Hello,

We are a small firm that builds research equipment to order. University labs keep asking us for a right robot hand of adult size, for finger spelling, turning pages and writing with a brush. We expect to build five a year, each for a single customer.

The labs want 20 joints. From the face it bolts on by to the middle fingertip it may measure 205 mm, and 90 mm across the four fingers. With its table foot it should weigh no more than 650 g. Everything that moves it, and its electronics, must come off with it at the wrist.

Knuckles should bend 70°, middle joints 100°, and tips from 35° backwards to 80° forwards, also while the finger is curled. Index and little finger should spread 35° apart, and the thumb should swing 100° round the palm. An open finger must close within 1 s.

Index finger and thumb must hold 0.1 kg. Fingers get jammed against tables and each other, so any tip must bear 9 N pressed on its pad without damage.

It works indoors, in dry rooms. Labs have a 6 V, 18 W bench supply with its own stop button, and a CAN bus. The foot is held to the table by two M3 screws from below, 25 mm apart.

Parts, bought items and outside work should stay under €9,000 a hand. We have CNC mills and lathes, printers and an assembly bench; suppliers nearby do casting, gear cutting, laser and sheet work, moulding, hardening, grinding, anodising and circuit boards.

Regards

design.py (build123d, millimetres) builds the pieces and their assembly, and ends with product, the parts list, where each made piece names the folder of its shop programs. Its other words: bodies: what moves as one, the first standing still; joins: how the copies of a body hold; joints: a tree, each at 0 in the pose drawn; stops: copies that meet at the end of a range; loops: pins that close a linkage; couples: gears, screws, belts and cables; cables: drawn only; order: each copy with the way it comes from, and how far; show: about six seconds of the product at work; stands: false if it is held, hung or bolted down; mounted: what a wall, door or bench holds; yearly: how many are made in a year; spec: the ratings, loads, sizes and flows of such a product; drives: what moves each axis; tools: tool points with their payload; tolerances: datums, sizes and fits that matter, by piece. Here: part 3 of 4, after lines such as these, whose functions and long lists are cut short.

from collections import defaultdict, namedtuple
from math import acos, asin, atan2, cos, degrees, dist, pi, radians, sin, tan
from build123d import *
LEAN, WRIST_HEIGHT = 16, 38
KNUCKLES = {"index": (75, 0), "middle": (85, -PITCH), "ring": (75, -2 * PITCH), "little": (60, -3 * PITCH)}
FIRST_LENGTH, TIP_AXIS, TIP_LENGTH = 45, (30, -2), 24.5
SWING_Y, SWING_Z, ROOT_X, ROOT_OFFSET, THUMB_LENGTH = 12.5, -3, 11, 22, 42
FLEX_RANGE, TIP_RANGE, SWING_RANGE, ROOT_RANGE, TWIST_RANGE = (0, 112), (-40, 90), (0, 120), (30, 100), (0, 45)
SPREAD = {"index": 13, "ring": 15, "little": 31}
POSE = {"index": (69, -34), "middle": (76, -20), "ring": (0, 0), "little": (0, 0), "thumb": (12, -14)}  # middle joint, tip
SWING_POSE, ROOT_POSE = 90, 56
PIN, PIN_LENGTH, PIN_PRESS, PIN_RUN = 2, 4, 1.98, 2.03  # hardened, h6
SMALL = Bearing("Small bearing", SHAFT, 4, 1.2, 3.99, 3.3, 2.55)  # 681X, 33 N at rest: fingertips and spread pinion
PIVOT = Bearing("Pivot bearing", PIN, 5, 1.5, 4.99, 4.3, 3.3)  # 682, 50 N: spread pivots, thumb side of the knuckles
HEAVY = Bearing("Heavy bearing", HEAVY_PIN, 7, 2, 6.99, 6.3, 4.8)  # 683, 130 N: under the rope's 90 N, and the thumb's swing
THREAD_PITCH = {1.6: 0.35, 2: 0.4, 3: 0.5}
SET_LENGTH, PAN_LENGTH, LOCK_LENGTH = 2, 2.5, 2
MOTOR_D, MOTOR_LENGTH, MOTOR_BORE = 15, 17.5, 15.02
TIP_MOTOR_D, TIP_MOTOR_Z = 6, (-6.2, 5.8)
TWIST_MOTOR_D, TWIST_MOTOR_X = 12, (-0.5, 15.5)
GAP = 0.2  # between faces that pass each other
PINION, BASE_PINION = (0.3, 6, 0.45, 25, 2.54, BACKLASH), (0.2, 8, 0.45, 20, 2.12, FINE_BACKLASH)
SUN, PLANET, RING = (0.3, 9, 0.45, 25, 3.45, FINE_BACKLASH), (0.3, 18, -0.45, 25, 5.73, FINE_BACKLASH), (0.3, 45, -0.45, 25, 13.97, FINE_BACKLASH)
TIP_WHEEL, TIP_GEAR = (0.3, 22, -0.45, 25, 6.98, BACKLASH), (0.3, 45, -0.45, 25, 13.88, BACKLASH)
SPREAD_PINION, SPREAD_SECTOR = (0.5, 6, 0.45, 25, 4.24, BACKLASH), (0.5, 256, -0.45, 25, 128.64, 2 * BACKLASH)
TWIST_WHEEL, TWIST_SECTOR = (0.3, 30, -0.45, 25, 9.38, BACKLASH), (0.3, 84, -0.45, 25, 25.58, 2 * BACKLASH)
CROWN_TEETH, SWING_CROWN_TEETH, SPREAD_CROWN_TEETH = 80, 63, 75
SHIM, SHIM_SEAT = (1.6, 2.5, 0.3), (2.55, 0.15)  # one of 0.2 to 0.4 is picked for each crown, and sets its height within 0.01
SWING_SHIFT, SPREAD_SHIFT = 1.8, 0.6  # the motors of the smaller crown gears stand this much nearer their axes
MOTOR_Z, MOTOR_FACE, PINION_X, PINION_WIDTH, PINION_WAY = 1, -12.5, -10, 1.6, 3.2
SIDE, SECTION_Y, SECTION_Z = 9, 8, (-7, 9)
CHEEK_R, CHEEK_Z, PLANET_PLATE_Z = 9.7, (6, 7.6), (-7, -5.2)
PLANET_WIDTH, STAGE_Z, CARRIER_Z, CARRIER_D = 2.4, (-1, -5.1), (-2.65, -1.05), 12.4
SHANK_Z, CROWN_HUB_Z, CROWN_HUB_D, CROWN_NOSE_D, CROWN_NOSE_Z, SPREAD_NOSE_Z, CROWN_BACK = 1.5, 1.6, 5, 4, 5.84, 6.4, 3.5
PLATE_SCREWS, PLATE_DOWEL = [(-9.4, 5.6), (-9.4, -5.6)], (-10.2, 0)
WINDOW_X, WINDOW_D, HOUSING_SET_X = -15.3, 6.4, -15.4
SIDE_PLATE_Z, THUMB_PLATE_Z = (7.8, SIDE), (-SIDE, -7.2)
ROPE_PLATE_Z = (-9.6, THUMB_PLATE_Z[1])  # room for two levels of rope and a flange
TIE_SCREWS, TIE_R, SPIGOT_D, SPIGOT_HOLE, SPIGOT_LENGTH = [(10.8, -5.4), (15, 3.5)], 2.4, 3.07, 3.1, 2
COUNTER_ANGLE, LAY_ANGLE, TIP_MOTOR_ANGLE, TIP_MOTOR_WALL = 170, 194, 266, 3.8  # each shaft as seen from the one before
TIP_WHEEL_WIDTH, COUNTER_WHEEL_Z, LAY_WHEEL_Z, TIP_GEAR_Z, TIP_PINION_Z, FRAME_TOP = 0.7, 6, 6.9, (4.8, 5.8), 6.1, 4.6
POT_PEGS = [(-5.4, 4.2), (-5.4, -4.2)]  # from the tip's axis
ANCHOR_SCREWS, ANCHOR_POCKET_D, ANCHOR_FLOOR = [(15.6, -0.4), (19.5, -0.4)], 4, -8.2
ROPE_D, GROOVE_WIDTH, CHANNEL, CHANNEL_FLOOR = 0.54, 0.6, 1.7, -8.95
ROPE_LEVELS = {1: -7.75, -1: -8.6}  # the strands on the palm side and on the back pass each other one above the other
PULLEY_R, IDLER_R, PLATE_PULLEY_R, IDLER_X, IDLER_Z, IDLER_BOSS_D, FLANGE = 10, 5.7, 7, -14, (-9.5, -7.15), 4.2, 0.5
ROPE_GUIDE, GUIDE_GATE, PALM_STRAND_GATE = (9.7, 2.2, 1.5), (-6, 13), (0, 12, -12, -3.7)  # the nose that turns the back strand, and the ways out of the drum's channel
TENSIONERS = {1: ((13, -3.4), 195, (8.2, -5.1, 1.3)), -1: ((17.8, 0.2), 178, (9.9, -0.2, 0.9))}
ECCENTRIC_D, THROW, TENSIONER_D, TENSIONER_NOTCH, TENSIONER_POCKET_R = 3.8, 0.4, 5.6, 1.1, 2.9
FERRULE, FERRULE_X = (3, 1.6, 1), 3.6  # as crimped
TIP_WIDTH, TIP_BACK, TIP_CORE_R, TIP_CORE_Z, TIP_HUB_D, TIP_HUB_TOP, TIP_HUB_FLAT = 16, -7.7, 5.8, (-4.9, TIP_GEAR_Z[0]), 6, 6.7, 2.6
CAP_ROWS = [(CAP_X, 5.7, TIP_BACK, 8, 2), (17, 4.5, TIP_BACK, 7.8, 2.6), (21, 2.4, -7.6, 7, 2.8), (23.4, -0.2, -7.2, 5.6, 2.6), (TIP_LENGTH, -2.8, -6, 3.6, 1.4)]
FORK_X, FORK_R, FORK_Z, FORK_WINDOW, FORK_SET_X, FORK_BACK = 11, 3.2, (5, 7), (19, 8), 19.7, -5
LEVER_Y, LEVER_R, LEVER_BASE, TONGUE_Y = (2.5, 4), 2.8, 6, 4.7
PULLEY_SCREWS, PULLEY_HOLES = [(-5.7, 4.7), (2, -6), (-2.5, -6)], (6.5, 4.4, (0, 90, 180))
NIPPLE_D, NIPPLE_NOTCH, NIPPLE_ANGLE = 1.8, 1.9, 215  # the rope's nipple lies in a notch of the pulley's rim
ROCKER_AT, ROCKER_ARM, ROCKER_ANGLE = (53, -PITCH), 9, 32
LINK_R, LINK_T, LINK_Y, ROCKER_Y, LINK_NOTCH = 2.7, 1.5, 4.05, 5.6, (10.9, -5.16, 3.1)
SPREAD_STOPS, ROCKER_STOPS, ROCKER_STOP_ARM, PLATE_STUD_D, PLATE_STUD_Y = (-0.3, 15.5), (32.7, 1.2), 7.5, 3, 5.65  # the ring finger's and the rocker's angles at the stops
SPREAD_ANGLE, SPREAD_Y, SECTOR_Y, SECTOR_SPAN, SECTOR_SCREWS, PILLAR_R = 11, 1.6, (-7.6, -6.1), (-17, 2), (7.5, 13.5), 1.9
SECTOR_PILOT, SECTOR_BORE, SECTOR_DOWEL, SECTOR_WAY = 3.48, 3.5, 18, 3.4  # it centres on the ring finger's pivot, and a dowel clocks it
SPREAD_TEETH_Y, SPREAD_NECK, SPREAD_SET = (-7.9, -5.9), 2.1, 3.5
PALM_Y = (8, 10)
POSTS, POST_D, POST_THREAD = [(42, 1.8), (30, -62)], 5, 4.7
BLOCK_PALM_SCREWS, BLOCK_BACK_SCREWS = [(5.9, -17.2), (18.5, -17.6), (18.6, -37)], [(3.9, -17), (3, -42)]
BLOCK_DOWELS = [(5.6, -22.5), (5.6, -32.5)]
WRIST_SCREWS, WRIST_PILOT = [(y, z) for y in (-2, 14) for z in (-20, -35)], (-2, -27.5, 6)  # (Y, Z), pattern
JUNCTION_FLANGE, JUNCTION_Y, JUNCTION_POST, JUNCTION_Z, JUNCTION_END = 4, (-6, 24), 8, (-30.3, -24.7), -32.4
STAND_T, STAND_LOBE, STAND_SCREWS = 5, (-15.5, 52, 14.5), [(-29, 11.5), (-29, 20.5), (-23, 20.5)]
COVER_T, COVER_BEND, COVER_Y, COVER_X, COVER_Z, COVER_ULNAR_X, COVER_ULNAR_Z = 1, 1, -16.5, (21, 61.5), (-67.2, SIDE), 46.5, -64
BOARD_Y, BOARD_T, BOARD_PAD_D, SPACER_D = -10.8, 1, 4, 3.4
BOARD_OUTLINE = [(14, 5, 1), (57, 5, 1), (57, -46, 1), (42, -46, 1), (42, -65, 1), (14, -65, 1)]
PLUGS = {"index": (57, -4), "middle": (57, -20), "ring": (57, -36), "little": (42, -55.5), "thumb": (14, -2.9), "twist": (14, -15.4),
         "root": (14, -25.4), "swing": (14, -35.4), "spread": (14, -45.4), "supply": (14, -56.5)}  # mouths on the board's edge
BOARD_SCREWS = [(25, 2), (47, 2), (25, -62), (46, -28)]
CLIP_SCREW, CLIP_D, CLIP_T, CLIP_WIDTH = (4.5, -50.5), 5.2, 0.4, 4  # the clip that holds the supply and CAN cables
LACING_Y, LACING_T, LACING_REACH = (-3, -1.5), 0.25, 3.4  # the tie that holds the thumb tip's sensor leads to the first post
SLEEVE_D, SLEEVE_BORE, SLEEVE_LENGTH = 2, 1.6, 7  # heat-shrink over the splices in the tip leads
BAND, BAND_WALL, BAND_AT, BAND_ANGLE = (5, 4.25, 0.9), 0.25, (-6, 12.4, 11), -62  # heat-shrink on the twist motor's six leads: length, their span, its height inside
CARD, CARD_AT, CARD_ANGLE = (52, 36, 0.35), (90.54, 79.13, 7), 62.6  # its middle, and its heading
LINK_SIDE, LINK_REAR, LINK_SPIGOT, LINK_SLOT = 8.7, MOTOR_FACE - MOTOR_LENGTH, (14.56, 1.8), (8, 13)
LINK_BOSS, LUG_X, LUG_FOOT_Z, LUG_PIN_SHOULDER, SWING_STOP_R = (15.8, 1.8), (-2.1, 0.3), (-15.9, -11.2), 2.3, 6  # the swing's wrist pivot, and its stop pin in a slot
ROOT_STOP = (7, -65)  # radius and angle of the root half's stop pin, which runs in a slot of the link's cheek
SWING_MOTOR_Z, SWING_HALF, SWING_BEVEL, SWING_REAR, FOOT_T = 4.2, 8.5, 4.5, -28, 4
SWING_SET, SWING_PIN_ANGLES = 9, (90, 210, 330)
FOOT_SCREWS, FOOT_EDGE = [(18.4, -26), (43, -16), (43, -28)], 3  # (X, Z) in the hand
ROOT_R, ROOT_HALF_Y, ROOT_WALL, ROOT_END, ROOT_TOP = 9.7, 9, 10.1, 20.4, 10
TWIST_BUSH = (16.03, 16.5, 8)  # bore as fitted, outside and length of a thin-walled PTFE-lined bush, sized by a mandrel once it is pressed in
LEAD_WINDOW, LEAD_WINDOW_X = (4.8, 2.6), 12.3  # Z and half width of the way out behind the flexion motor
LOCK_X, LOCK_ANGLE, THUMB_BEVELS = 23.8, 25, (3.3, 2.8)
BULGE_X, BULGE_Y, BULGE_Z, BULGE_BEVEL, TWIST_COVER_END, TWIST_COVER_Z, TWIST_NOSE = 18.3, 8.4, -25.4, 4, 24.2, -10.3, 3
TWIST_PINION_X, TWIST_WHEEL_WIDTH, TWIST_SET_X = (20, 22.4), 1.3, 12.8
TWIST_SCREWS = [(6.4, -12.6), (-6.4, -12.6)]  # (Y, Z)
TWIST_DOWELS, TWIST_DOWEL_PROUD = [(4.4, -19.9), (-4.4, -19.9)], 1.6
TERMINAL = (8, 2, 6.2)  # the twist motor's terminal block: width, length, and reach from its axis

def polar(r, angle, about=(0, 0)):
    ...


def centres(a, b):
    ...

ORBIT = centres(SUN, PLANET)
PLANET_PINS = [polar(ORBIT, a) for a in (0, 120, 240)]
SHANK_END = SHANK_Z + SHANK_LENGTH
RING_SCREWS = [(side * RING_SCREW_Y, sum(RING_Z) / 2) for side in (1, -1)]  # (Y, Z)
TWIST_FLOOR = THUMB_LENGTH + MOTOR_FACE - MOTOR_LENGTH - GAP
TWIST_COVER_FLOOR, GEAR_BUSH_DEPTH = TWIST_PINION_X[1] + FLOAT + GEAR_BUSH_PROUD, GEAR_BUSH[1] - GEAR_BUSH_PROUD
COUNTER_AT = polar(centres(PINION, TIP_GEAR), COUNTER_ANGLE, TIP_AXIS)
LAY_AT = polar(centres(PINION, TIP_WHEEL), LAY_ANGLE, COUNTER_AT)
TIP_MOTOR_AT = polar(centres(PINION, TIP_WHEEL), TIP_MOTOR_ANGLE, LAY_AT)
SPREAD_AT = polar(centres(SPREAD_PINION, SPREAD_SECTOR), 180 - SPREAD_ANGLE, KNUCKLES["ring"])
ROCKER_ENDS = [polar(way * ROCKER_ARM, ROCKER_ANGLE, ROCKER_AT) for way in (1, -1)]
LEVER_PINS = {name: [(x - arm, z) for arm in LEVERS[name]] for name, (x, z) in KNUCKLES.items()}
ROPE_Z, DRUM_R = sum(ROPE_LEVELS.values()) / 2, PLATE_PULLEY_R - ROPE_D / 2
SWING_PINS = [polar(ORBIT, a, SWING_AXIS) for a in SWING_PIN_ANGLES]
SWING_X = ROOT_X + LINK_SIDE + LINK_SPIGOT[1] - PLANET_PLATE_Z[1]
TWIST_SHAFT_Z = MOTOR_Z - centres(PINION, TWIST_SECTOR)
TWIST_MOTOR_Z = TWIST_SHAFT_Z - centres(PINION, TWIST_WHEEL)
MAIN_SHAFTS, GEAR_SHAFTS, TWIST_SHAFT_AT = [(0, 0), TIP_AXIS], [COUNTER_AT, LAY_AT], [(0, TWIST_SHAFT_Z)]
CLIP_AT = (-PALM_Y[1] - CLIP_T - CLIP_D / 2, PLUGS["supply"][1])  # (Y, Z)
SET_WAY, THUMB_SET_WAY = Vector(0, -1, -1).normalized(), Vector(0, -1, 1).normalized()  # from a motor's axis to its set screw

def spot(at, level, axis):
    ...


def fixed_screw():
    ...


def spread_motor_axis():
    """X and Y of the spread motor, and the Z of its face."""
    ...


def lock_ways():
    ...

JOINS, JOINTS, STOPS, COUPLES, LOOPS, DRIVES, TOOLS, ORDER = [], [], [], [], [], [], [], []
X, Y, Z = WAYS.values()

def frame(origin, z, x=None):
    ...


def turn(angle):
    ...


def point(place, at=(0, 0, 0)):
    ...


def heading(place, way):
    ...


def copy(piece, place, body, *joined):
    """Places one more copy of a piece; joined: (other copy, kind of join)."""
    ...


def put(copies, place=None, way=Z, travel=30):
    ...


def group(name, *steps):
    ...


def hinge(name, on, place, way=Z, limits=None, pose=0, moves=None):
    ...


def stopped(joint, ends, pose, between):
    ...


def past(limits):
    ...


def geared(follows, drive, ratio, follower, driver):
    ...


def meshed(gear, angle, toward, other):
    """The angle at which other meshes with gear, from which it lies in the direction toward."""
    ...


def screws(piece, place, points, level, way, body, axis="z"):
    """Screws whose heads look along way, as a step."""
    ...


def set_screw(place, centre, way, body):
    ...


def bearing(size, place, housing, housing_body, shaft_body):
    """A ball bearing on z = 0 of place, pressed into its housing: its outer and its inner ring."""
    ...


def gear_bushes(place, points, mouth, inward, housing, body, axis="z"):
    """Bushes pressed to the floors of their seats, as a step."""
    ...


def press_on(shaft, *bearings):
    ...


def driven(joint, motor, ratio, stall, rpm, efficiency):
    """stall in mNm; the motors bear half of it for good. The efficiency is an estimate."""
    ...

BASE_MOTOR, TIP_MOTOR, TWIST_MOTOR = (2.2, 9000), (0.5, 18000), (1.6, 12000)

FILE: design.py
def base_motor(name, place, body, housing, phase=180):
    """A motor with its pinion, its face at place and its shaft along X: case, rotor, pinion and the step that slides them in."""
    # The case is bonded in its bore with retaining compound; the screws on it are only finger-tight, to hold it while that cures.
    axis = place * frame((0, 0, 0), X, -Z)
    rotor_body = hinge(f"{name} rotor", body, axis)
    case, rotor = copy("Base motor", axis, body, (housing, "glue")), copy("Base rotor", axis, rotor_body)
    pinion = copy("Base pinion", axis * Pos(0, 0, PINION_X - MOTOR_FACE) * turn(phase), rotor_body, (rotor, "glue"))
    return [case, rotor], pinion, put(group(f"{name} motor", put([case, rotor]), put(pinion, axis, Z, 5)), place, -X, 40)


def planetary(name, place, body, outer_body, ring_angle, pin_angle, way=Z):
    """Both planetary stages and the crown gear. outer_body carries the second planets, on pins at pin_angle."""
    def planet_angle(orbit):
        return ring_angle * RING[1] / PLANET[1] + orbit * (1 - RING[1] / PLANET[1])

    def sun_angle(orbit):
        return meshed(PLANET, planet_angle(orbit), orbit + 180, SUN)

    def planets(stage, on, first, level):
        made = []
        for k in range(3):
            centre = place * Pos(*polar(ORBIT, first + 120 * k), level)
            made.append(copy("Planet gear", centre * turn(planet_angle(first + 120 * k)), hinge(f"{name} planet {stage}{'abc'[k]}", on, centre, way)))
        return made

    crown_body, carrier_body = hinge(f"{name} crown", body, place, way), hinge(f"{name} carrier", body, place, way)
    crown = copy("Crown gear" if outer_body == body else "Swing crown gear", place, crown_body)
    carrier_angle = sun_angle(pin_angle)
    carried = place * turn(carrier_angle)
    first_sun = copy("Sun gear", place * Pos(0, 0, SHANK_Z - PLANET_WIDTH) * turn(sun_angle(carrier_angle)), crown_body, (crown, "press"))
    carrier = copy("Carrier", carried, carrier_body)
    second_sun = copy("Sun gear", carried * Pos(0, 0, CARRIER_Z[0] - PLANET_WIDTH), carrier_body, (carrier, "press"))
    pins = [copy("Pin", carried * Pos(*p, CARRIER_Z[0]), carrier_body, (carrier, "press")) for p in PLANET_PINS]
    first, second = planets(1, carrier_body, carrier_angle, STAGE_Z[0]), planets(2, outer_body, pin_angle, STAGE_Z[1])
    shim_z, shim_way = (CROWN_NOSE_Z - SHIM_SEAT[1], Z) if outer_body == body else (SHANK_END, -Z)
    shim = copy("Crown shim", place * Pos(0, 0, shim_z), crown_body)
    crown_set = group(f"{name} crown set", put(crown), put(shim, place, shim_way, 4), put(first_sun, place, -Z, 6))
    carrier_set = group(f"{name} carrier set", put(carrier), put(pins, place, Z, 6), put(second_sun, place, -Z, 6), put(first, place, Z, 6))
    return crown, (first_sun, second_sun), (first, second), crown_set, carrier_set


def flexion_drive(name, place, angle, body, outer_body, housing, ring_piece, set_screws):
    """The finger-type drive, 350:1. Gives its motor and the steps that fill the housing."""
    k = RING[1] / SUN[1]
    crown, suns, planets, crown_set, carrier_set = planetary(name, place, body, body, angle, 0)
    ring = copy(ring_piece, place * turn(angle), outer_body)
    motor, pinion, motor_in = base_motor(name, place * Pos(MOTOR_FACE, 0, MOTOR_Z), body, housing)
    plate = copy("Planet plate", place, body)
    pins = [copy("Pin", place * Pos(*p, PLANET_PLATE_Z[0]), body, (plate, "press")) for p in [*PLANET_PINS, PLATE_DOWEL]]
    bushes = [copy("Joint bush", place * frame((0, 0, z), way), body, (seat, "press")) for z, way, seat in ((CHEEK_Z[1], -Z, housing), (PLANET_PLATE_Z[0], Z, plate))]
    plate_set = group(f"{name} planet plate set", put(plate), put(bushes[1], place, -Z, 4), put(pins, place, Z, 6), put(planets[1], place, Z, 6))
    for letter, first, second in zip("abc", *planets):
        geared(f"{name} planet 2{letter}", name, RING[1] / PLANET[1], second, ring)
        geared(f"{name} planet 1{letter}", name, (1 + k) * RING[1] / PLANET[1], first, ring)
    geared(f"{name} carrier", f"{name} planet 2a", -PLANET[1] / SUN[1], suns[1], planets[1][0])
    geared(f"{name} crown", f"{name} planet 1a", -k * (k + 2) / ((1 + k) * RING[1] / PLANET[1]), suns[0], planets[0][0])
    geared(f"{name} rotor", f"{name} crown", CROWN_TEETH / BASE_PINION[1], pinion, crown)
    driven(name, motor, k * (k + 2) * CROWN_TEETH / BASE_PINION[1], *BASE_MOTOR, 0.7)
    steps = [put(housing), put(bushes[0], place, Z, 5), put(crown_set) | {"path": [heading(place, -Z * 0.4), heading(place, X * 25)]},
             put(ring, place, -Z, 15), put(carrier_set, place, -Z, 15), put(plate_set, place, -Z, 10),
             screws("Short screw", place, PLATE_SCREWS, PLANET_PLATE_Z[0], -Z, body), motor_in, *set_screws]
    return motor[0], steps


def outer_finger(name, place, body, housing, set_screws):
    """All from the flexion drive to the fingertip; place is the middle joint on the first segment."""
    bend, tip_angle = POSE[name]
    mid = place * turn(bend)
    tip = mid * Pos(*TIP_AXIS) * turn(tip_angle)
    joint, tip_joint = f"{name} flexion", f"{name} tip"
    mid_body = hinge(joint, body, place, Z, FLEX_RANGE, bend, f"{name} second segment")
    tip_body = hinge(tip_joint, mid_body, tip, Z, TIP_RANGE, tip_angle)
    flexion_motor, steps = flexion_drive(joint, place, bend, body, mid_body, housing, "Internal gear", set_screws)

    rope_plate, side_plate, middle = (copy(piece, mid, mid_body) for piece in ("Rope plate" if name in KNUCKLES else "Thumb plate", "Side plate", "Middle frame"))
    shafts = [copy("Joint shaft", mid * Pos(*at, -SIDE), mid_body, (rope_plate, "press")) for at in ((0, 0), TIP_AXIS)]
    pot = [copy("Potentiometer", mid * Pos(*TIP_AXIS), mid_body, (rope_plate, "glue")), copy("Potentiometer rotor", tip, tip_body)]
    tip_frame = copy("Tip frame", tip, tip_body)
    cap = copy("Tip cap", tip, tip_body, (tip_frame, "glue"))
    tip_gear = copy("Tip gear", tip, tip_body, (tip_frame, "glue"))
    tip_bearings = [bearing(SMALL, tip * Pos(0, 0, z), tip_frame, tip_body, mid_body) for z in (TIP_HUB_TOP - SMALL.width, SECTION_Z[0])]
    press_on(shafts[1], *tip_bearings)
    stopped(joint, past(FLEX_RANGE), bend, [side_plate, housing])
    stopped(tip_joint, past(TIP_RANGE), tip_angle, [tip_frame, middle])

    gear, angle, wheel, drives, shaft_sets = TIP_GEAR, tip_angle, tip_gear, tip_joint, []
    for piece, at, toward, level in (("Countershaft", COUNTER_AT, COUNTER_ANGLE, COUNTER_WHEEL_Z), ("Layshaft", LAY_AT, LAY_ANGLE, LAY_WHEEL_Z)):
        angle = meshed(gear, angle, toward, PINION)
        axis = mid * Pos(*at) * turn(angle)
        shaft_body = hinge(f"{name} {piece.lower()}", mid_body, axis)
        shaft = copy(piece, axis, shaft_body)
        geared(shaft_body, drives, -gear[1] / PINION[1], shaft, wheel)
        gear, wheel, drives = TIP_WHEEL, copy("Tip wheel", axis * Pos(0, 0, level), shaft_body, (shaft, "press")), shaft_body
        shaft_sets.append(put(group(f"{shaft_body} set", put(shaft), put(wheel, mid, Z, 5)), mid, Z, 10))
    motor_axis = mid * Pos(*TIP_MOTOR_AT)
    rotor_body, face = hinge(f"{name} tip rotor", mid_body, motor_axis), motor_axis * Pos(0, 0, TIP_MOTOR_Z[1])
    motor = [copy("Tip motor", face, mid_body, (middle, "glue")), copy("Tip rotor", face, rotor_body)]
    pinion = copy("Motor pinion", motor_axis * Pos(0, 0, TIP_PINION_Z) * turn(meshed(gear, angle, TIP_MOTOR_ANGLE, PINION)), rotor_body, (motor[1], "glue"))
    geared(rotor_body, drives, -gear[1] / PINION[1], pinion, wheel)
    driven(tip_joint, motor, TIP_GEAR[1] * TIP_WHEEL[1] ** 2 / PINION[1] ** 3, *TIP_MOTOR, 0.7)
    if name in ("index", "thumb"):
        TOOLS.append({"on": cap, "at": point(tip, (*CAP_ROWS[1][:2], 0)), "payload_kg": 0.1})  # two rubber pads hold 1.4 N at the rated pinch of 1 N

    wall = group(f"{name} wall set", put(rope_plate), put(shafts, mid, Z, 20), put(pot, mid, Z, 20))
    motor_set = group(f"{name} tip motor set", put(motor), put(pinion, mid, Z, 5))
    tip_set = group(f"{name} tip set", put(tip_frame), put(tip_bearings[1], tip, -Z, 5), put(copy("Bearing spacer", tip, tip_body), tip, Z, 15), put(tip_bearings[0], tip, Z, 5),
                    put(tip_gear, tip, Z, 5), put(cap, tip, X, 10))
    frame_set = group(f"{name} frame set", put(middle), gear_bushes(mid, GEAR_SHAFTS, FRAME_TOP, -1, middle, mid_body))
    side_set = group(f"{name} side plate set", put(side_plate), gear_bushes(mid, GEAR_SHAFTS, SIDE_PLATE_Z[0], 1, side_plate, mid_body))
    steps += [put(wall, mid, -Z, 25), put(frame_set, mid, Z, 20), put(motor_set, mid, Z, 20), put(tip_set, mid, Z, 25), *shaft_sets, put(side_set, mid, Z, 10),
              screws("Tie screw", mid, TIE_SCREWS, SIDE, Z, mid_body)]
    return steps, flexion_motor, rope_plate, mid, tip


HAND = Pos(0, 0, WRIST_HEIGHT) * frame((0, 0, 0), -Y, (-sin(radians(LEAN)), 0, cos(radians(LEAN))))
ROPE_RATIO = PLATE_PULLEY_R / PULLEY_R
FRAMES, ROOTS = {}, {}


def flat(at, level, angle=0):
    """A place between the palm plates whose Z is the hand's -Y, so that its x and y are the hand's X and Z."""
    return HAND * frame(spot(at, level, "y"), -Y, X) * turn(angle)


def eye_place(mid, side):
    """The middle of a rope's eye, with X along the rope; its eccentric stands at half its travel."""
    at, angle, _ = TENSIONERS[side]
    return mid * Pos(*at) * turn(angle) * Pos(0, THROW, ROPE_Z)


def finger(name):
    x, z = KNUCKLES[name]
    root = HAND * Pos(x, 0, z)
    first = root * turn(POSE[name][0] * ROPE_RATIO)
    joint = first * Pos(FIRST_LENGTH, 0, 0)
    root_body = "palm"
    if name in SPREAD:
        # The linkage spreads the index by 13 and the little finger by 31 degrees; they and the links have no range of their own
        root_body = hinge(f"{name} spread", "palm", root, -Y if name == "index" else Y, (0, SPREAD[name]) if name == "ring" else None, 0, f"{name} root")
    body = hinge(f"{name} knuckle", root_body, root, Z, [v * ROPE_RATIO for v in FLEX_RANGE], POSE[name][0] * ROPE_RATIO, f"{name} first segment")
    housing, fork = copy("Drive housing", joint, body), copy("Knuckle fork", first, body)
    steps, motor, rope_plate, mid, tip = outer_finger(name, joint, body, housing, [set_screw(joint, (HOUSING_SET_X, 0, MOTOR_Z), SET_WAY, body)])
    JOINS.append([fork, motor, "glue"])  # the motor's steel case is the spigot between the segment's halves

    block, pulley = copy(f"{name.title()} root", root, root_body), copy("Knuckle pulley", root, root_body)
    bearings = [bearing(size, root * Pos(0, 0, z), seat, root_body, body) for size, z, seat in ((PIVOT, SIDE - PIVOT.width, block), (HEAVY, ROPE_PLATE_Z[0], pulley))]
    pins = [copy(piece, root * Pos(0, 0, z), body, (fork, "press")) for piece, z in (("Pin", SIDE - PIN_LENGTH), ("Heavy pin", ROPE_PLATE_Z[0]))]
    for pin, rings in zip(pins, bearings):
        press_on(pin, rings)
    idler_axis = joint * Pos(IDLER_X, 0, 0)
    idler_body = hinge(f"{name} idler", body, idler_axis)
    idler = copy("Idler", idler_axis, idler_body)
    idler_bearing = bearing(HEAVY, idler_axis * Pos(0, 0, IDLER_Z[0]), idler, idler_body, body)
    press_on(housing, idler_bearing)
    rope, nipple = copy("Rope", first, body), copy("Rope nipple", root * turn(NIPPLE_ANGLE) * Pos(PULLEY_R, 0, ROPE_Z), root_body, (pulley, "glue"))  # a drop takes up its play
    mid_body = f"{name} second segment"
    tensioners = [copy("Tensioner", mid * Pos(*at) * turn(angle), mid_body) for at, angle, _ in TENSIONERS.values()]
    eyes = [copy("Rope eye", eye_place(mid, side), mid_body, (tensioner, "linked")) for side, tensioner in zip(TENSIONERS, tensioners)]
    # The rope's ends are threaded bare through the plate's gates and drawn out of its pockets. There each is turned back to its mark and crimped;
    # then the eyes are drawn home, the bight is laid over idler and pulley, and the tensioners go in.
    ferrules = [copy("Ferrule", eye_place(mid, side), mid_body, (eye, "crimp")) for side, eye in zip(TENSIONERS, eyes)]
    # The crossed rope would turn the pulley backward; as the pulley stands, the first segment turns forward round it.
    COUPLES.append({"follows": f"{name} knuckle", "drive": f"{name} flexion", "between": [pulley, rope_plate], "belt": rope, "ratio": ROPE_RATIO})
    steps += [put(fork, first, -X, 15), set_screw(first, (FORK_SET_X, 0, MOTOR_Z), SET_WAY, body),
              put(group(f"{name} idler set", put(idler), put(idler_bearing, first, -Z, 4)), first, -Z, 5),
              put(group(f"{name} root set", put(block), put(bearings[0], root, Z, 4)), root, -X, 25), put(pins[0], root, Z, 6),
              put(group(f"{name} pulley set", put(pulley), put(bearings[1], root, -Z, 4)), root, -Z, 5),
              screws("Seat screw", root, PULLEY_SCREWS, ROPE_PLATE_Z[0], -Z, root_body), put(pins[1], root, -Z, 6),
              put([rope, nipple, *eyes]) | {"in_place": "threaded"}, put(ferrules) | {"in_place": "threaded"}, put(tensioners, mid, -Z, 5),
              screws("Tensioner screw", mid, [at for at, _, _ in TENSIONERS.values()], ROPE_PLATE_Z[0], -Z, mid_body)]
    FRAMES[name], ROOTS[name] = (root, first, mid, tip), (block, root_body)
    return put(group(f"{name} finger", *steps), HAND, X, 60)


SWING = HAND * frame((SWING_X, SWING_Y, SWING_Z), X, Z)
LINK = HAND * Pos(ROOT_X, SWING_Y, SWING_Z) * Rot(-SWING_POSE, 0, 0) * frame((0, -MOTOR_Z, ROOT_OFFSET), Y, Z)
THUMB = LINK * turn(ROOT_POSE)


def thumb():
    """Gives the steps that set the thumb on the palm plate, and its swing link."""
    link_body = hinge("thumb swing", "palm", SWING, -Z, SWING_RANGE, SWING_POSE, "swing link")
    root_body = hinge("thumb root", link_body, LINK, Z, ROOT_RANGE, ROOT_POSE, "thumb root half")
    twist = THUMB * frame((0, 0, MOTOR_Z), X, -Z)
    outer_body = hinge("thumb twist", root_body, twist, Z, TWIST_RANGE, 0, "thumb outer half")

    # Swing, 283.5:1: the ring stands, and the link is the second carrier.
    k = RING[1] / SUN[1]
    housing = copy("Swing housing", SWING, "palm")
    ring = copy("Swing ring", SWING, "palm", (housing, "press"))
    crown, suns, planets, crown_set, carrier_set = planetary("thumb swing", SWING, "palm", link_body, 0, -SWING_POSE - 90, -Z)
    motor, pinion, motor_in = base_motor("thumb swing", SWING * Pos(MOTOR_FACE + SWING_SHIFT, 0, SWING_MOTOR_Z), "palm", housing, 0)
    shaft = copy("Swing shaft", SWING, "palm", (housing, "press"))
    for letter, first, second in zip("abc", *planets):
        geared(f"thumb swing planet 2{letter}", "thumb swing", -RING[1] / PLANET[1], second, ring)
        geared(f"thumb swing planet 1{letter}", "thumb swing carrier", -RING[1] / PLANET[1], first, ring)
    geared("thumb swing carrier", "thumb swing planet 2a", -(1 + k) * PLANET[1] / RING[1], suns[1], planets[1][0])
    geared("thumb swing crown", "thumb swing planet 1a", -(1 + k) * PLANET[1] / RING[1], suns[0], planets[0][0])
    geared("thumb swing rotor", "thumb swing crown", SWING_CROWN_TEETH / BASE_PINION[1], pinion, crown)
    driven("thumb swing", motor, (1 + k) ** 2 * SWING_CROWN_TEETH / BASE_PINION[1], *BASE_MOTOR, 0.7)
    swing_set = group("swing drive", put(housing), put(group("swing shaft set", put(shaft), put(crown_set, SWING, Z, 12)), SWING, -Z, 20), put(ring, SWING, -Z, 12),
                      put(carrier_set, SWING, -Z, 15), motor_in, set_screw(SWING, (MOTOR_FACE + SWING_SHIFT - SWING_SET, 0, SWING_MOTOR_Z), THUMB_SET_WAY, "palm"))

    # Root drive in the link.
    link = copy("Swing link", LINK, link_body)
    _, steps = flexion_drive("thumb root", LINK, ROOT_POSE, link_body, root_body, link, "Root ring",
                             [set_screw(LINK, (HOUSING_SET_X, 0, MOTOR_Z), THUMB_SET_WAY, link_body)])
    pins = [copy("Pin", LINK * frame(spot(p, LINK_SIDE, "y"), Y), link_body, (link, "press")) for p in SWING_PINS]
    half = copy("Thumb root", THUMB, root_body)
    root_shaft = copy("Joint shaft", THUMB * Pos(0, 0, -SIDE), root_body, (half, "glue"))  # with a wicking compound, once it is in
    stop_pin = copy("Pin", THUMB * Pos(*polar(*ROOT_STOP), ROOT_TOP - PIN_LENGTH), root_body, (half, "press"))
    stopped("thumb root", past(ROOT_RANGE)[:1], ROOT_POSE, [stop_pin, link])
    bush = copy("Twist bush", THUMB * frame((ROOT_END - TWIST_BUSH[2], 0, MOTOR_Z), X), root_body, (half, "press"))

    # Outer half and twist, 70:1.
    joint = THUMB * Pos(THUMB_LENGTH, 0, 0)
    outer = copy("Thumb housing", joint, outer_body)
    locks = [put(copy("Lock screw", THUMB * frame(Vector(LOCK_X, 0, MOTOR_Z) + way * (MOTOR_D / 2 + LOCK_LENGTH), way), outer_body), THUMB, way, 6) for way in lock_ways()]
    outer_steps, _, _, mid, tip = outer_finger("thumb", joint, outer_body, outer, locks)
    outer_steps.append(screws("Clamp screw", mid, ANCHOR_SCREWS, ANCHOR_FLOOR, -Z, "thumb second segment"))
    stopped("thumb twist", past(TWIST_RANGE), 0, [outer, half])
    counter, motor_axis = twist * Pos(MOTOR_Z - TWIST_SHAFT_Z, 0, 0), twist * Pos(MOTOR_Z - TWIST_MOTOR_Z, 0, 0)
    counter_body, rotor_body = hinge("twist countershaft", root_body, counter), hinge("twist rotor", root_body, motor_axis)
    twist_shaft = copy("Twist shaft", counter * Pos(0, 0, TWIST_PINION_X[1]) * turn(meshed(TWIST_SECTOR, 0, 0, PINION)) * Rot(180, 0, 0), counter_body)
    wheel = copy("Twist wheel", counter * Pos(0, 0, TWIST_PINION_X[0] - TWIST_WHEEL_WIDTH), counter_body, (twist_shaft, "press"))
    face = motor_axis * Pos(0, 0, TWIST_MOTOR_X[1])
    twist_motor = [copy("Twist motor", face, root_body), copy("Twist rotor", face, rotor_body)]
    twist_pinion = copy("Motor pinion", motor_axis * Pos(0, 0, TWIST_PINION_X[0] - PINION_WIDTH) * turn(meshed(TWIST_WHEEL, 0, 0, PINION)), rotor_body, (twist_motor[1], "glue"))
    cover = copy("Twist cover", THUMB, root_body)
    dowels = [copy("Pin", THUMB * frame(spot(p, BULGE_X + TWIST_DOWEL_PROUD, "x"), -X), root_body, (half, "press")) for p in TWIST_DOWELS]
    cover_set = group("twist cover set", put(cover), gear_bushes(THUMB, TWIST_SHAFT_AT, TWIST_COVER_FLOOR, 1, cover, root_body, "x"))
    geared(counter_body, "thumb twist", -TWIST_SECTOR[1] / PINION[1], twist_shaft, outer)
    geared(rotor_body, counter_body, -TWIST_WHEEL[1] / PINION[1], twist_pinion, wheel)
    driven("thumb twist", twist_motor, TWIST_SECTOR[1] * TWIST_WHEEL[1] / PINION[1] ** 2, *TWIST_MOTOR, 0.8)
    steps += [put(pins, LINK, Y, 6), put(planets[1], LINK, Y, 6),
              put(group("thumb root set", put(half), put(bush, THUMB, X, 10), put(dowels, THUMB, X, 6), gear_bushes(THUMB, TWIST_SHAFT_AT, BULGE_X, -1, half, root_body, "x"),
                        put(group("twist motor set", put(twist_motor), put(twist_pinion, twist, Z, 5)), THUMB, -X, 25),
                        put(copy("Set screw", THUMB * frame((TWIST_SET_X, -TWIST_MOTOR_D / 2 - SET_LENGTH, TWIST_MOTOR_Z), -Y), root_body), THUMB, -Y, 6)), THUMB, X, 30),
              put(root_shaft, THUMB, Z, 22), put(stop_pin, THUMB, Z, 6), screws("Seat screw", THUMB, RING_SCREWS, TWIST_FLOOR, X, root_body, "x"),
              put(group("twist wheel set", put(wheel), put(twist_shaft, twist, Z, 5)), twist, Z, 10), put(group("thumb outer", *outer_steps), THUMB, X, 20),
              put(cover_set, THUMB, X, 12), screws("Long screw", THUMB, TWIST_SCREWS, TWIST_COVER_END, X, root_body, "x")]
    FRAMES["thumb"] = (LINK, THUMB, mid, tip)
    whole = group("thumb with its swing drive", put(swing_set), put(group("thumb", *steps), HAND, -X, 12))
    return [put(whole, HAND, Y, 40), screws("Palm screw", HAND, FOOT_SCREWS, PALM_Y[1] + FOOT_T, Y, "palm", "y")], link


def linkage(plate):
    """The rocker and three links that tie index and little finger to the ring finger: the steps before and after the fingers go in."""
    def direction(a, b):
        return degrees(atan2(b[1] - a[1], b[0] - a[0]))

    def pin(at, level, side, body, pressed):
        return copy("Link pin", HAND * frame(spot(at, level, "y"), Y * side), body, (pressed, "press"))

    (index,), (ring, ring_end), (little,), (upper, lower) = *(LEVER_PINS[name] for name in SPREAD), ROCKER_ENDS
    rocker = copy("Rocker", flat(ROCKER_AT, ROCKER_Y + LINK_T, ROCKER_ANGLE), hinge("rocker", "palm", flat(ROCKER_AT, ROCKER_Y)))
    links = []
    for name, piece, a, b, on, closes in (("index link", "Rocker link", index, upper, "index root", "rocker"), ("ring link", "Rocker link", lower, ring, "rocker", "ring root"),
                                          ("little link", "Little link", ring_end, little, "ring root", "little root")):
        links.append(copy(piece, flat(a, LINK_Y + LINK_T, direction(a, b)), hinge(name, on, flat(a, LINK_Y))))
        LOOPS.append({"between": [name, closes], "at": point(flat(b, LINK_Y)), "axis": heading(HAND, Y)})
    under, over = ROCKER_Y + LINK_T + 0.05, LEVER_Y[0] - 0.05
    rocker_pins = [pin(upper, under, 1, "index link", links[0]), pin(lower, under, 1, "ring link", links[1])]
    lever_pins = [pin(at, over, -1, body, links[k]) for at, body, k in ((index, "index link", 0), (ring, "ring link", 1), (ring_end, "little link", 2), (little, "little link", 2))]
    stopped("ring spread", SPREAD_STOPS, 0, [rocker, plate])
    rocker_set = group("rocker set", put(rocker), put(rocker_pins, HAND, Y, 6), put(links[:2], HAND, -Y, 6))
    return ([put(rocker_set, HAND, -Y, 10), put(pin(ROCKER_AT, ROCKER_Y - 0.05, -1, "palm", plate), HAND, -Y, 6)],
            [put(links[2], HAND, -X, 8), put(lever_pins, HAND, -Y, 20)])


SPREAD_DRIVE = HAND * frame(spot(SPREAD_AT, SPREAD_Y, "y"), Y, Z)


def hand():
    plate, back, block = (copy(piece, HAND, "palm") for piece in ("Palm plate", "Back plate", "Wrist block"))
    fingers = [finger(name) for name in KNUCKLES]
    thumb_steps, link = thumb()
    links_in, links_pinned = linkage(plate)

    def plate_bearing(size, at, level, side, body):
        return bearing(size, HAND * frame(spot(at, side * level, "y"), Y * side), plate if side > 0 else back, "palm", body)

    # Spread drive, 400:1.
    sector_place = HAND * frame(spot(KNUCKLES["ring"], 0, "y"), Y, spot(polar(1, 180 - SPREAD_ANGLE), 0, "y"))
    sector = copy("Spread sector", sector_place, "ring root")
    sector_dowel = copy("Pin", sector_place * Pos(*polar(SECTOR_DOWEL, -SPREAD_ANGLE), SECTOR_Y[0]), "ring root", (sector, "press"))
    sector_set = group("sector set", put(sector), put(sector_dowel, HAND, Y, 6))
    pinion_body = hinge("spread pinion", "palm", SPREAD_DRIVE)
    pinion = copy("Spread pinion", sector_place * Pos(centres(SPREAD_PINION, SPREAD_SECTOR), 0, 0) * turn(meshed(SPREAD_SECTOR, 0, 0, SPREAD_PINION)), pinion_body)
    crown = copy("Spread crown gear", SPREAD_DRIVE, pinion_body, (pinion, "press"))
    shim = copy("Crown shim", SPREAD_DRIVE * Pos(0, 0, SHANK_END), pinion_body)
    motor, motor_pinion, motor_in = base_motor("spread", SPREAD_DRIVE * Pos(MOTOR_FACE + SPREAD_SHIFT, 0, MOTOR_Z), "palm", block)
    geared(pinion_body, "ring spread", -SPREAD_SECTOR[1] / SPREAD_PINION[1], pinion, sector)
    geared("spread rotor", pinion_body, SPREAD_CROWN_TEETH / BASE_PINION[1], motor_pinion, crown)
    driven("ring spread", motor, SPREAD_SECTOR[1] / SPREAD_PINION[1] * SPREAD_CROWN_TEETH / BASE_PINION[1], *BASE_MOTOR, 0.75)
    pinion_bearings = {side: plate_bearing(SMALL, SPREAD_AT, PALM_Y[0], side, pinion_body) for side in (1, -1)}
    press_on(pinion, *pinion_bearings.values())

    # Pivots of the finger roots and of the swing link.
    pivots, pivot_pins = {1: [], -1: []}, {1: [], -1: []}
    for name in SPREAD:
        for side in (1, -1):
            root, body = ROOTS[name]
            rings = plate_bearing(PIVOT, KNUCKLES[name], PALM_Y[1] - PIVOT.width, side, body)
            pin = copy("Pin", HAND * frame(spot(KNUCKLES[name], side * (PALM_Y[1] - PIN_LENGTH), "y"), Y * side), body, (root, "press"))
            press_on(pin, rings)
            pivots[side].append(put(rings, HAND, Y * side, 4))
            pivot_pins[side].append(pin)
    lug = HAND * frame((LUG_X[0], SWING_Y, SWING_Z), X, Y)
    lug_bearing = bearing(HEAVY, lug, block, "palm", "swing link")
    lug_pins = [copy("Heavy pin", lug, "swing link", (link, "press")), copy("Pin", lug * Pos(0, -SWING_STOP_R, 0), "palm", (block, "press"))]
    press_on(lug_pins[0], lug_bearing)
    stopped("thumb swing", past(SWING_RANGE), SWING_POSE, [link, lug_pins[1]])

    dowels = [copy("Pin", HAND * frame(spot(p, -PALM_Y[1] + 0.3, "y"), Y), "palm", (back, "press")) for p in BLOCK_DOWELS]
    posts = [copy("Post", flat(p, 0), "palm") for p in POSTS]
    lacing = copy("Lacing", HAND * Pos(spot(POSTS[0], 0, "y")), "palm", (posts[0], "tie"))
    board = copy("Control board", flat((0, 0), BOARD_Y), "palm")
    spacers = [copy("Board spacer", flat(p, BOARD_Y - BOARD_T), "palm") for p in BOARD_SCREWS]
    cover, junction = copy("Palm cover", HAND, "palm"), copy("Wrist junction", HAND, "palm")
    stand = copy("Stand", HAND * Pos(0, 0, JUNCTION_Z[0] - STAND_T), "palm")
    tape = copy("Tape", HAND, "palm", (cover, "glue"))
    block_set = group("wrist set", put(block), put(lug_bearing, HAND, -X, 4), motor_in,
                      set_screw(HAND, Vector(spread_motor_axis()) - Z * SPREAD_SET, X, "palm"))
    back_set = group("back set", put(back), put(dowels, HAND, Y, 6), put(pinion_bearings[-1], HAND, Y, 4), *pivots[-1])
    steps = [put(plate), put(pinion_bearings[1], HAND, -Y, 4), *pivots[1],
             put(group("spread crown set", put(crown), put(shim, HAND, -Y, 4), put(pinion, HAND, -Y, 15)), HAND, -Y, 20), put(block_set, HAND, -Y, 40),
             screws("Palm screw", HAND, BLOCK_PALM_SCREWS, PALM_Y[1], Y, "palm", "y"), *thumb_steps, put(lug_pins, HAND, -X, 7), *links_in, *fingers,
             screws("Root screw", HAND, [fixed_screw()], PALM_Y[1], Y, "palm", "y"), put(pivot_pins[1], HAND, Y, 6), *links_pinned,
             put(sector_set, HAND, -Y, 10), screws("Short screw", sector_place, [polar(r, -SPREAD_ANGLE) for r in SECTOR_SCREWS], SECTOR_Y[0], -Z, "ring root"),
             put(posts, HAND, -Y, 20), screws("Palm screw", HAND, POSTS, PALM_Y[1], Y, "palm", "y"), put(lacing) | {"in_place": "tied"}, put(back_set, HAND, -Y, 10),
             screws("Palm screw", HAND, POSTS + BLOCK_BACK_SCREWS, -PALM_Y[1], -Y, "palm", "y"), screws("Root screw", HAND, [KNUCKLES["middle"]], -PALM_Y[1], -Y, "palm", "y"),
             put(pivot_pins[-1], HAND, -Y, 6), put(board, HAND, -Y, 10), put(spacers, HAND, -Y, 10), put(cover, HAND, -Y, 30),
             screws("Cover screw", HAND, BOARD_SCREWS, COVER_Y, -Y, "palm", "y"), put(tape, HAND, -Y, 10),
             put(copy("Cable clip", HAND * Pos(spot(CLIP_SCREW, -PALM_Y[1], "y")), "palm"), HAND, -Y, 10), screws("Clamp screw", HAND, [CLIP_SCREW], -PALM_Y[1] - 2 * CLIP_T, -Y, "palm", "y"),
             put(junction, HAND, -X, 10), screws("Wrist screw", HAND, WRIST_SCREWS, -JUNCTION_FLANGE, -X, "palm", "x"),
             put(stand, HAND, -Z, 10), screws("Stand screw", HAND, STAND_SCREWS, JUNCTION_Z[0] - STAND_T, -Z, "palm")]
    pinch = HAND * Pos(*CARD_AT) * turn(CARD_ANGLE) * Rot(90, 0, 0)
    JOINTS.append({"name": "card", "type": "slide", "on": "palm", "moves": "card", "at": point(pinch), "axis": heading(pinch, X), "range": [0, 60], "loose": True})
    ORDER.extend([*steps, put(copy("Card", pinch, "card"), pinch, X, 60)])


hand()

# ==== Cables
# Rails: 6 V, 3 A from a bench supply, through its stop button, to J1, the fuse F1 and Q1, which blocks a reversed supply; 3.3 V, 0.2 A from the board's regulator.
# The controller reads each shunt: it keeps the sum of the motor currents under 3 A, and lets no motor pass half its stall current for over 2 s.
# F1 is 1.5 A, time-lag, so the supply's 3 A opens it on a short. All motors holding their rated torque draw 1.2 A, at half duty; a move draws up to 2.3 A for a second.
# CAN comes in at J1 too. There are no brakes and no fan.
#   motor                              bridge   peak     plug   cable
#   thumb flexion and tip              U4       0.36 A   J6     three pairs for motor and encoder, two leads for the tip motor, three for its potentiometer
#   middle, index flexion and tip      U5, U6   0.36 A   J3, J2 a six-way flat cable through the knuckle, tip leads outside the joints
#   ring, little flexion and tip       U9, U10  0.36 A   J4, J5 the same
#   thumb twist, thumb root            U7       0.36 A   J7, J8 six leads, and a six-way flat cable
#   thumb swing, spread                U8       0.36 A   J9, J10 a six-way flat cable each
# Encoders go to the controller's inputs, potentiometers and shunts to its ADC; all take 3.3 V through their plugs.
# At power-up each drive with an encoder runs gently onto its own stop: flexion straight, thumb root open, then swing, twist and spread at zero.
CABLES = []
PAIR_D, LEAD_D, FLAT_D, SUPPLY_D, CAN_D = 0.8, 0.5, 0.6, 3.2, 2
PALE, GREEN, RED, DARK = "#b9b8a8 plastic", "#9fb5a4 plastic", "#a8483c plastic", "#38363f plastic"
MOUTH_Y = BOARD_Y - BOARD_T - 1.5
# The tip leads' loops behind each finger, as (X, Y) on its second and on its first segment: the motor's, then the potentiometer's
LOOPS_BEHIND = {
    "index": [([(16, -18), (10, -22.5), (3, -23), (-6, -19.5)], [(47.5, -17), (37, -15.5), (29, -11), (17.5, -10)]),
              ([(18, -17), (11, -21), (3, -21.5), (-5, -18)], [(47, -15.5), (37, -14), (29, -10), (17.5, -9.2)])],
    "middle": [([(16.5, -16), (5, -16.5), (-6, -12.5)], [(45, -14), (32, -12), (18, -9.5)])] * 2,
    "ring": [([(17, -24), (13.5, -32.5), (2.5, -37.5)], [(37, -36), (26.5, -28), (21, -18), (15, -11.5)]),
             ([(21, -19), (16.5, -25.5), (11, -23), (5, -15), (-1, -13.5)], [(39, -19), (32, -25.5), (23, -21), (16, -11)])],
    "little": [([(18.5, -21), (15, -32), (7, -35.5)], [(41.5, -28), (36, -18), (29, -11.5), (16, -10.5)])] * 2,
}
SPLICED = ("ring", "little")
# Slack for a closed and spread finger: its tip leads bow aside before their plug, as (X, Z) in the hand
SLACK_Y, SLACK = -12.5, {"index": [], "middle": [(79, -28), (71, -27)], "ring": [(72, -46), (66, -45)], "little": [(60, -46.5), (51, -46)]}
# Slack for an open and twisted thumb: its sensor leads bow out beside the flexion joint, as points of its second segment and of its outer half
THUMB_SLACK = [(19, -13, 3), (8, -9, 19), (-3, 2, 27)], (32, 12, 24)
# From a finger's root through the back plate, as points of the hand
KNUCKLE_WAYS = {"index": [(62, -4, -1), (61, -8, -5), (61.5, -12, -6.5)], "middle": [(68, -2.5, -18), (63, -6, -20), (62, -11.5, -22)],
                "ring": [(62, -2, -33), (60.5, -3.5, -27), (60.5, -8.5, -23.5), (62.5, -12.3, -28), (62, -13, -36.5)], "little": [(46.5, -4.5, -56), (45.5, -8.5, -55.5), (46, -12, -57)]}


def on(body, place, *points):
    return [(body, Vector(point(place, p))) for p in points]


def plug(name, pin):
    """The last stretch into a plug, at a pin counted from its middle toward the thumb."""
    x, z = PLUGS[name]
    way = 1 if x > BOARD_OUTLINE[0][0] else -1
    return on("palm", HAND, (x + 2 * way, MOUTH_Y, z + pin), (x - way, MOUTH_Y, z + pin))


def cable(d, finish, stops):
    """A cable that runs smoothly through (body, point) stops."""
    through = []
    for k, (body, at) in enumerate(stops):
        before, after = stops[max(k - 1, 0)][1], stops[min(k + 1, len(stops) - 1)][1]
        way = sum((v.normalized() for v in (at - before, after - at) if v.length > 0), Vector())
        through.append([body, list(at), list(way.normalized())])
    CABLES.append({"d": d, "finish": finish, "through": through})


def ribbon(count, finish, stops):
    """Single leads that lie side by side across the hand."""
    for k in range(count):
        aside = Vector(heading(HAND, Z)) * (k - (count - 1) / 2) * (LEAD_D + 0.05)
        cable(LEAD_D, finish, [(body, at + aside) for body, at in stops])


def spliced(stops, k):
    """Shrinks a sleeve over the leads where they leave their k-th stop; they run straight through it."""
    (body, start), (_, following) = stops[k:k + 2]
    way = (following - start).normalized()
    ORDER.insert(-1, put(copy("Sleeve", frame(start + way * 0.8, way), body)) | {"in_place": "threaded"})
    return stops[:k + 1] + [(body, start + way * run) for run in (0.8, 0.8 + SLEEVE_LENGTH)] + stops[k + 1:]


def tip_leads(name):
    """Where the leads of the tip motor and of the potentiometer leave the second segment."""
    body, mid, (x, y), z = f"{name} second segment", FRAMES[name][2], TIP_MOTOR_AT, (TIP_MOTOR_Z[0] + ROPE_PLATE_Z[1]) / 2
    pot_x, pot_y = (a + b for a, b in zip(TIP_AXIS, POT_PEGS[1]))
    return on(body, mid, (x, y - 2, z), (x, y - 5, z)), on(body, mid, (pot_x, pot_y - 0.9, z + 0.5), (pot_x - 0.6, pot_y - 4, z + 0.5))


def finger_cables(name):
    (root, first, mid, _), (_, root_body) = FRAMES[name], ROOTS[name]
    first_body, rear = f"{name} first segment", FIRST_LENGTH + MOTOR_FACE - MOTOR_LENGTH
    cable(FLAT_D, RED, on(first_body, first, (rear, 0, 2), (7, 0, 2.5)) + on(root_body, root, (0, 0, 3.5), (-8, -1.5, 4.5))
          + on("palm", HAND, *KNUCKLE_WAYS[name]) + plug(name, -2.5))
    for start, (second, first_loop), count, level, pin in zip(tip_leads(name), LOOPS_BEHIND[name], (2, 3), (-4, -2), (1.5, 4)):
        over = [(8, -11)] * (POSE[name][0] > 0)
        loop = on(f"{name} second segment", mid, *[(*p, level - 2) for p in second])
        ribbon(count, PALE, start + (spliced(loop, 0) if count == 2 and name in SPLICED else loop) + on(first_body, first, *[(*p, level) for p in first_loop + over])
              + on(root_body, root, (8, -8.8, level) if over else (8, -10.8, level), (2, -11.6, level))
              + on("palm", HAND, *[(x, SLACK_Y, z + level) for x, z in SLACK[name]]) + plug(name, pin))


def rope_ends(name):
    """The ends of a finger's rope, from the plate's drum through its gates to the ferrules of their eyes."""
    body, mid = f"{name} second segment", FRAMES[name][2]
    ways = {1: [polar(PLATE_PULLEY_R, a) for a in (-85, -73)], -1: [polar(PLATE_PULLEY_R, a) for a in (50, 38)] + [polar(ROPE_GUIDE[2] + ROPE_D / 2, a, ROPE_GUIDE) for a in (215, 245, 270)]}
    for side, way in ways.items():
        cable(ROPE_D, "stainless steel", on(body, mid, *[(*p, ROPE_LEVELS[side]) for p in way]) + on(body, eye_place(mid, side), (FERRULE_X + GAP + FERRULE[0], 0, 0)))


def thumb_cables():
    mid, (motor_lead, pot_lead) = FRAMES["thumb"][2], tip_leads("thumb")
    half, rear = "thumb root half", THUMB_LENGTH + MOTOR_FACE - MOTOR_LENGTH
    laced = [(POSTS[0][0] + LACING_REACH, y, POSTS[0][1]) for y in LACING_Y[::-1]]  # then round the side of the post away from the spread sector
    band = HAND * Pos(*BAND_AT) * turn(BAND_ANGLE)
    ORDER.insert(-1, put(copy("Lead band", band, "palm")) | {"in_place": "threaded"})

    def round_root(k):
        """The k-th strand of the bundle that hangs round the thumb's root; the last six run through the band."""
        middle = on("palm", HAND, (-0.5 - 0.8 * k, 14.5, 11)) if k < 4 else on("palm", band, *[(x, (6.5 - k) * BAND[1] / 5, 0) for x in (0, BAND[0])])
        return on("palm", HAND, (-3.5 - 0.9 * k, 27 + 0.4 * k, 11)) + middle + on("palm", HAND, (9 - 0.9 * k, 2.5 - 0.3 * k, 11), (12.5 - 0.9 * k, -7.5 - 0.2 * k, 10))

    def to_plug(k, name, pin):
        return on("palm", HAND, (9 - 0.7 * k, MOUTH_Y, 5), (8.5 - 0.5 * k, MOUTH_Y, PLUGS[name][1] + pin + 2.5)) + plug(name, pin)

    ribbon(2, GREEN, motor_lead + on("thumb second segment", mid, (9.5, -15.5, -6), (-2, -18, -5)) + on("thumb outer half", THUMB, (32, -18.3, -5))
          + on(half, THUMB, (21, -13, -5), (10, -12, -6), (-2, -11.5, -10.5)) + round_root(0) + to_plug(0, "thumb", -1.5))
    ribbon(3, DARK, pot_lead + on("thumb second segment", mid, *THUMB_SLACK[0]) + on("thumb outer half", THUMB, THUMB_SLACK[1])
          + on("palm", HAND, (51, 30, -11), (55, 16, -9), (52, 12, -8), (47, 9, -8), (46.5, 4, -3), (45.6, 1, 1), *laced, (44.2, -5.4, 4.6), (38, -6, 5), (22, -6, 6.5), (13.5, -7, 7), (11, -11.5, 6.5), (10, MOUTH_Y - 1.2, 1), (10, MOUTH_Y - 1, -4.5))
          + plug("thumb", -4))
    for k, finish in enumerate((RED, PALE, GREEN)):
        y, z = polar(LEAD_WINDOW[0] - MOTOR_Z, 90 - 14 * k, (0, MOTOR_Z))
        cable(PAIR_D, finish, on("thumb outer half", THUMB, (rear, y, z)) + on(half, THUMB, (rear - 0.9, -4.5, 3.8 + k), (rear - 1, -10, 3.8 + k), (5, -13 - k, -3), (-4, -12 - k, -10.5))
              + round_root(1 + k) + to_plug(1 + k, "thumb", 4.5 - 2 * k))
    for k, finish in enumerate((PALE, RED, PALE, PALE, PALE, RED)):
        x, z = TWIST_MOTOR_X[0] + TERMINAL[1] / 2, TWIST_MOTOR_Z + 0.9 * k - 2.2
        cable(PAIR_D, finish, on(half, THUMB, (x, -TERMINAL[2], z), (x - 0.5, -TERMINAL[2] - 3, z)) + on("swing link", HAND, (-1 - 0.5 * k, 42 + 0.3 * k, 15), (-5 - 0.8 * k, 36 + 0.5 * k, 12))
              + round_root(4 + k) + to_plug(4 + k, "twist", 2.5 - k))
    cable(FLAT_D, RED, on("swing link", LINK, (MOTOR_FACE - MOTOR_LENGTH, 0, MOTOR_Z), (LINK_REAR - 3, -1, MOTOR_Z))
          + on("palm", HAND, (6, -3, 3), (1, -9, 3), (1, -12.5, -6), (3, MOUTH_Y, -21)) + plug("root", 0))


def palm_cables():
    x, y, face = spread_motor_axis()
    cable(FLAT_D, RED, on("palm", SWING, *[(MOTOR_FACE + SWING_SHIFT - MOTOR_LENGTH - more, -1.5, SWING_MOTOR_Z) for more in (0, 8)])
          + on("palm", HAND, (30.5, 12, -47), (29.5, 3, -50), (24, -6, -50.5), (15, -6.7, -50), (11.5, -10, -48.5), (9, -13, -44), (8.5, MOUTH_Y, -38)) + plug("swing", 0))
    cable(FLAT_D, RED, on("palm", HAND, (x, y, face - MOTOR_LENGTH), (x, y - 1.5, face - MOTOR_LENGTH - 4), (11.5, -6, -59.5), (11, -7.8, -53.5), (10.2, -11.3, -50.5), (9.8, MOUTH_Y, -47)) + plug("spread", 0))
    cable(SUPPLY_D, "black rubber", (on("palm", HAND, (-33, -12.5, -52), (-11, -13.3, -53), (CLIP_SCREW[0], CLIP_AT[0], CLIP_AT[1] + 1)) + plug("supply", 1.5))[::-1])
    for k in range(2):
        cable(CAN_D, DARK, (on("palm", HAND, (-37, 6 - 3 * k, -58), (-18, -1 - 3 * k, -59), (-6, -7.5 - 3 * k, -58.5), *[(x, CLIP_AT[0] + 1 - 2 * k, CLIP_AT[1] - 1.25) for x in (1, 7)]) + plug("supply", -0.75 - 1.5 * k))[::-1])


for digit in KNUCKLES:
    finger_cables(digit)
    rope_ends(digit)
thumb_cables()
palm_cables()


ALLOY, STEEL, BRASS, BRONZE = "aluminium 7075-T6", "alloy steel 42CrMo4", "brass C360", "phosphor bronze"
BLACK, GREY, SLATE = "#23242a anodised", "#7c7a80 anodised", "#4a505d anodised"
MADE = {
    "Palm plate": ("aluminium 6061-T6", "aluminium"), "Back plate": ("aluminium 6061-T6", "aluminium"), "Post": ("aluminium 6061-T6", "aluminium"),
    "Wrist block": ("aluminium 6061-T6", BLACK), "Wrist junction": ("aluminium 6061-T6", BLACK), "Stand": ("aluminium 6061-T6", BLACK),
    "Palm cover": ("aluminium 5052-H32", "#e6e8f0 anodised"), "Control board": ("FR4", "green"), "Board spacer": ("acetal (POM)", "black plastic"),
    "Index root": (ALLOY, SLATE), "Middle root": (ALLOY, SLATE), "Ring root": (ALLOY, SLATE), "Little root": (ALLOY, SLATE),
    "Knuckle pulley": (ALLOY, "aluminium"), "Idler": (ALLOY, "aluminium"), "Knuckle fork": (ALLOY, GREY), "Drive housing": (ALLOY, GREY), "Planet plate": (ALLOY, SLATE),
    "Motor pinion": (STEEL, "steel"), "Crown gear": (BRONZE, "bronze"), "Sun gear": (STEEL, "steel"), "Planet gear": (STEEL, "steel"), "Carrier": (STEEL, "steel"),
    "Internal gear": (STEEL, "blackened steel"), "Side plate": (ALLOY, "#66798c anodised"), "Rope plate": (ALLOY, "#3e4959 anodised"), "Middle frame": (ALLOY, BLACK),
    "Countershaft": (STEEL, "steel"), "Layshaft": (STEEL, "steel"), "Tip wheel": (BRASS, "brass"), "Tip gear": (BRASS, "brass"),
    "Tip frame": (ALLOY, "#4e4d57 anodised"), "Tip cap": ("rubber NBR", "black rubber"), "Bearing spacer": (BRASS, "brass"),
    "Spread sector": (ALLOY, "aluminium"), "Spread pinion": (STEEL, "steel"), "Spread crown gear": (BRONZE, "bronze"), "Rocker": ("stainless steel 304", "stainless steel"),
    "Rocker link": ("stainless steel 304", "stainless steel"), "Little link": ("stainless steel 304", "stainless steel"), "Link pin": (STEEL, "steel"),
    "Swing housing": (ALLOY, BLACK), "Swing ring": (STEEL, "steel"), "Swing crown gear": (BRONZE, "bronze"), "Swing link": (ALLOY, SLATE), "Root ring": (STEEL, "blackened steel"),
    "Thumb root": (ALLOY, "#30323b anodised"), "Twist cover": (ALLOY, "#30323b anodised"), "Twist shaft": (STEEL, "steel"), "Twist wheel": (BRASS, "brass"), "Thumb housing": (ALLOY, "#3a404d anodised"),
    "Thumb plate": (ALLOY, "#3e4959 anodised"), "Swing shaft": (STEEL, "steel"), "Joint bush": (BRONZE, "bronze"), "Tensioner": (BRASS, "brass"), "Gear bush": (BRONZE, "bronze"),
}


def unit(name, finish, material, grams):
    return {"bought": name, "finish": finish, "material": material, "grams": grams}


def sunk_screw(length):
    """ISO 7046 countersunk screw M1.6; like all the others, it is set with thread lock."""
    thread = {"male": True, "d": 1.6, "pitch": THREAD_PITCH[1.6], "from": [0, 0, -1], "to": [0, 0, -length]}
    return unit(f"countersunk cross-recess screw ISO 7046 M1.6 x {length}, thread lock", "stainless steel", "stainless steel 304", round(0.016 * length + 0.02, 2)) | {"threads": [thread]}


BASE_NAME = "coreless DC motor 15 x 17.5 mm, 6 V, 0.52 W, 2.2 mNm stall, with built-in magnetic encoder"
TIP_NAME = "coreless DC motor 6 x 12 mm, 6 V, 0.2 W, 0.5 mNm stall"
TWIST_NAME = "coreless DC motor 12 x 16 mm, 6 V, 0.5 W, 1.6 mNm stall, with built-in magnetic encoder"
POT_NAME = "hollow-shaft rotary potentiometer 10 kohm, 11 x 12 x 2 mm"
ROPE_NAME = "stainless wire rope 7 x 19, 0.54 mm, 250 N, with a swaged nipple amid its length and both ends bare"
SMALL_NAME, PIVOT_NAME, HEAVY_NAME = "ball bearing 681X MC5, 1.5 x 4 x 1.2", "ball bearing 682 MC5, 2 x 5 x 1.5", "open ball bearing 683 MC5, 3 x 7 x 2"
BOUGHT = {
    "Base motor": unit(BASE_NAME, "#303136 steel", "steel", 13), "Base rotor": unit(BASE_NAME, "steel", "steel", 0.03),
    "Tip motor": unit(TIP_NAME, "steel", "steel", 1.8), "Tip rotor": unit(TIP_NAME, "steel", "steel", 0.015),
    "Twist motor": unit(TWIST_NAME, "#303136 steel", "steel", 9), "Twist rotor": unit(TWIST_NAME, "steel", "steel", 0.03),
    "Potentiometer": unit(POT_NAME, "black plastic", "PBT-GF30", 0.3), "Potentiometer rotor": unit(POT_NAME, "white plastic", "acetal (POM)", 0.06),
    "Small bearing outer": unit(SMALL_NAME, "steel", "bearing steel 100Cr6", 0.06), "Small bearing inner": unit(SMALL_NAME, "steel", "bearing steel 100Cr6", 0.03),
    "Pivot bearing outer": unit(PIVOT_NAME, "steel", "bearing steel 100Cr6", 0.09), "Pivot bearing inner": unit(PIVOT_NAME, "steel", "bearing steel 100Cr6", 0.05),
    "Heavy bearing outer": unit(HEAVY_NAME, "steel", "bearing steel 100Cr6", 0.2), "Heavy bearing inner": unit(HEAVY_NAME, "steel", "bearing steel 100Cr6", 0.12),
    "Twist bush": unit("PTFE-lined plain bush, steel-backed, thin-walled, 16 x 16.5 x 8", "steel", "PTFE", 0.6),
    "Rope": unit(ROPE_NAME, "stainless steel", "stainless steel 304", 0.2) | {"flexible": True}, "Rope nipple": unit(ROPE_NAME, "stainless steel", "stainless steel 304", 0.03),
    "Rope eye": unit(ROPE_NAME, "stainless steel", "stainless steel 304", 0.03) | {"flexible": True},
    "Ferrule": unit("oval crimp ferrule for 0.54 mm wire, 3 long", "stainless steel", "stainless steel 304", 0.02),
    "Base pinion": unit("hardened motor pinion, module 0.2, 8 teeth, for a 0.8 shaft", "steel", "stainless steel 420", 0.025),
    "Crown shim": unit("hardened shim washer 1.6 x 2.5 x 0.3, from a set of 0.2 to 0.4 in steps of 0.02", "steel", "spring steel", 0.007),
    "Lacing": unit("nylon lacing cord, flat, 1.5 x 0.25", "black plastic", "PA6", 0.01) | {"flexible": True},
    "Sleeve": unit("heat-shrink sleeve 2 x 7", "black rubber", "PVC", 0.01) | {"flexible": True},
    "Lead band": unit("heat-shrink sleeve 4 x 5", "black rubber", "PVC", 0.02) | {"flexible": True},
    "Cable clip": unit("P-clip for 5 mm", "stainless steel", "stainless steel 304", 0.3),
    "Tape": unit("polyimide tape 0.1 mm", "#8d7a32 plastic", "PET", 0.1) | {"flexible": True},
    "Card": unit("paper card 52 x 36", "#b4b29a plastic", "card", 0.4) | {"prop": True},
    "Pin": unit("hardened ground pin 2 h6 x 4", "steel", "bearing steel 100Cr6", 0.1), "Heavy pin": unit("hardened ground pin 3 h6 x 5", "steel", "bearing steel 100Cr6", 0.27),
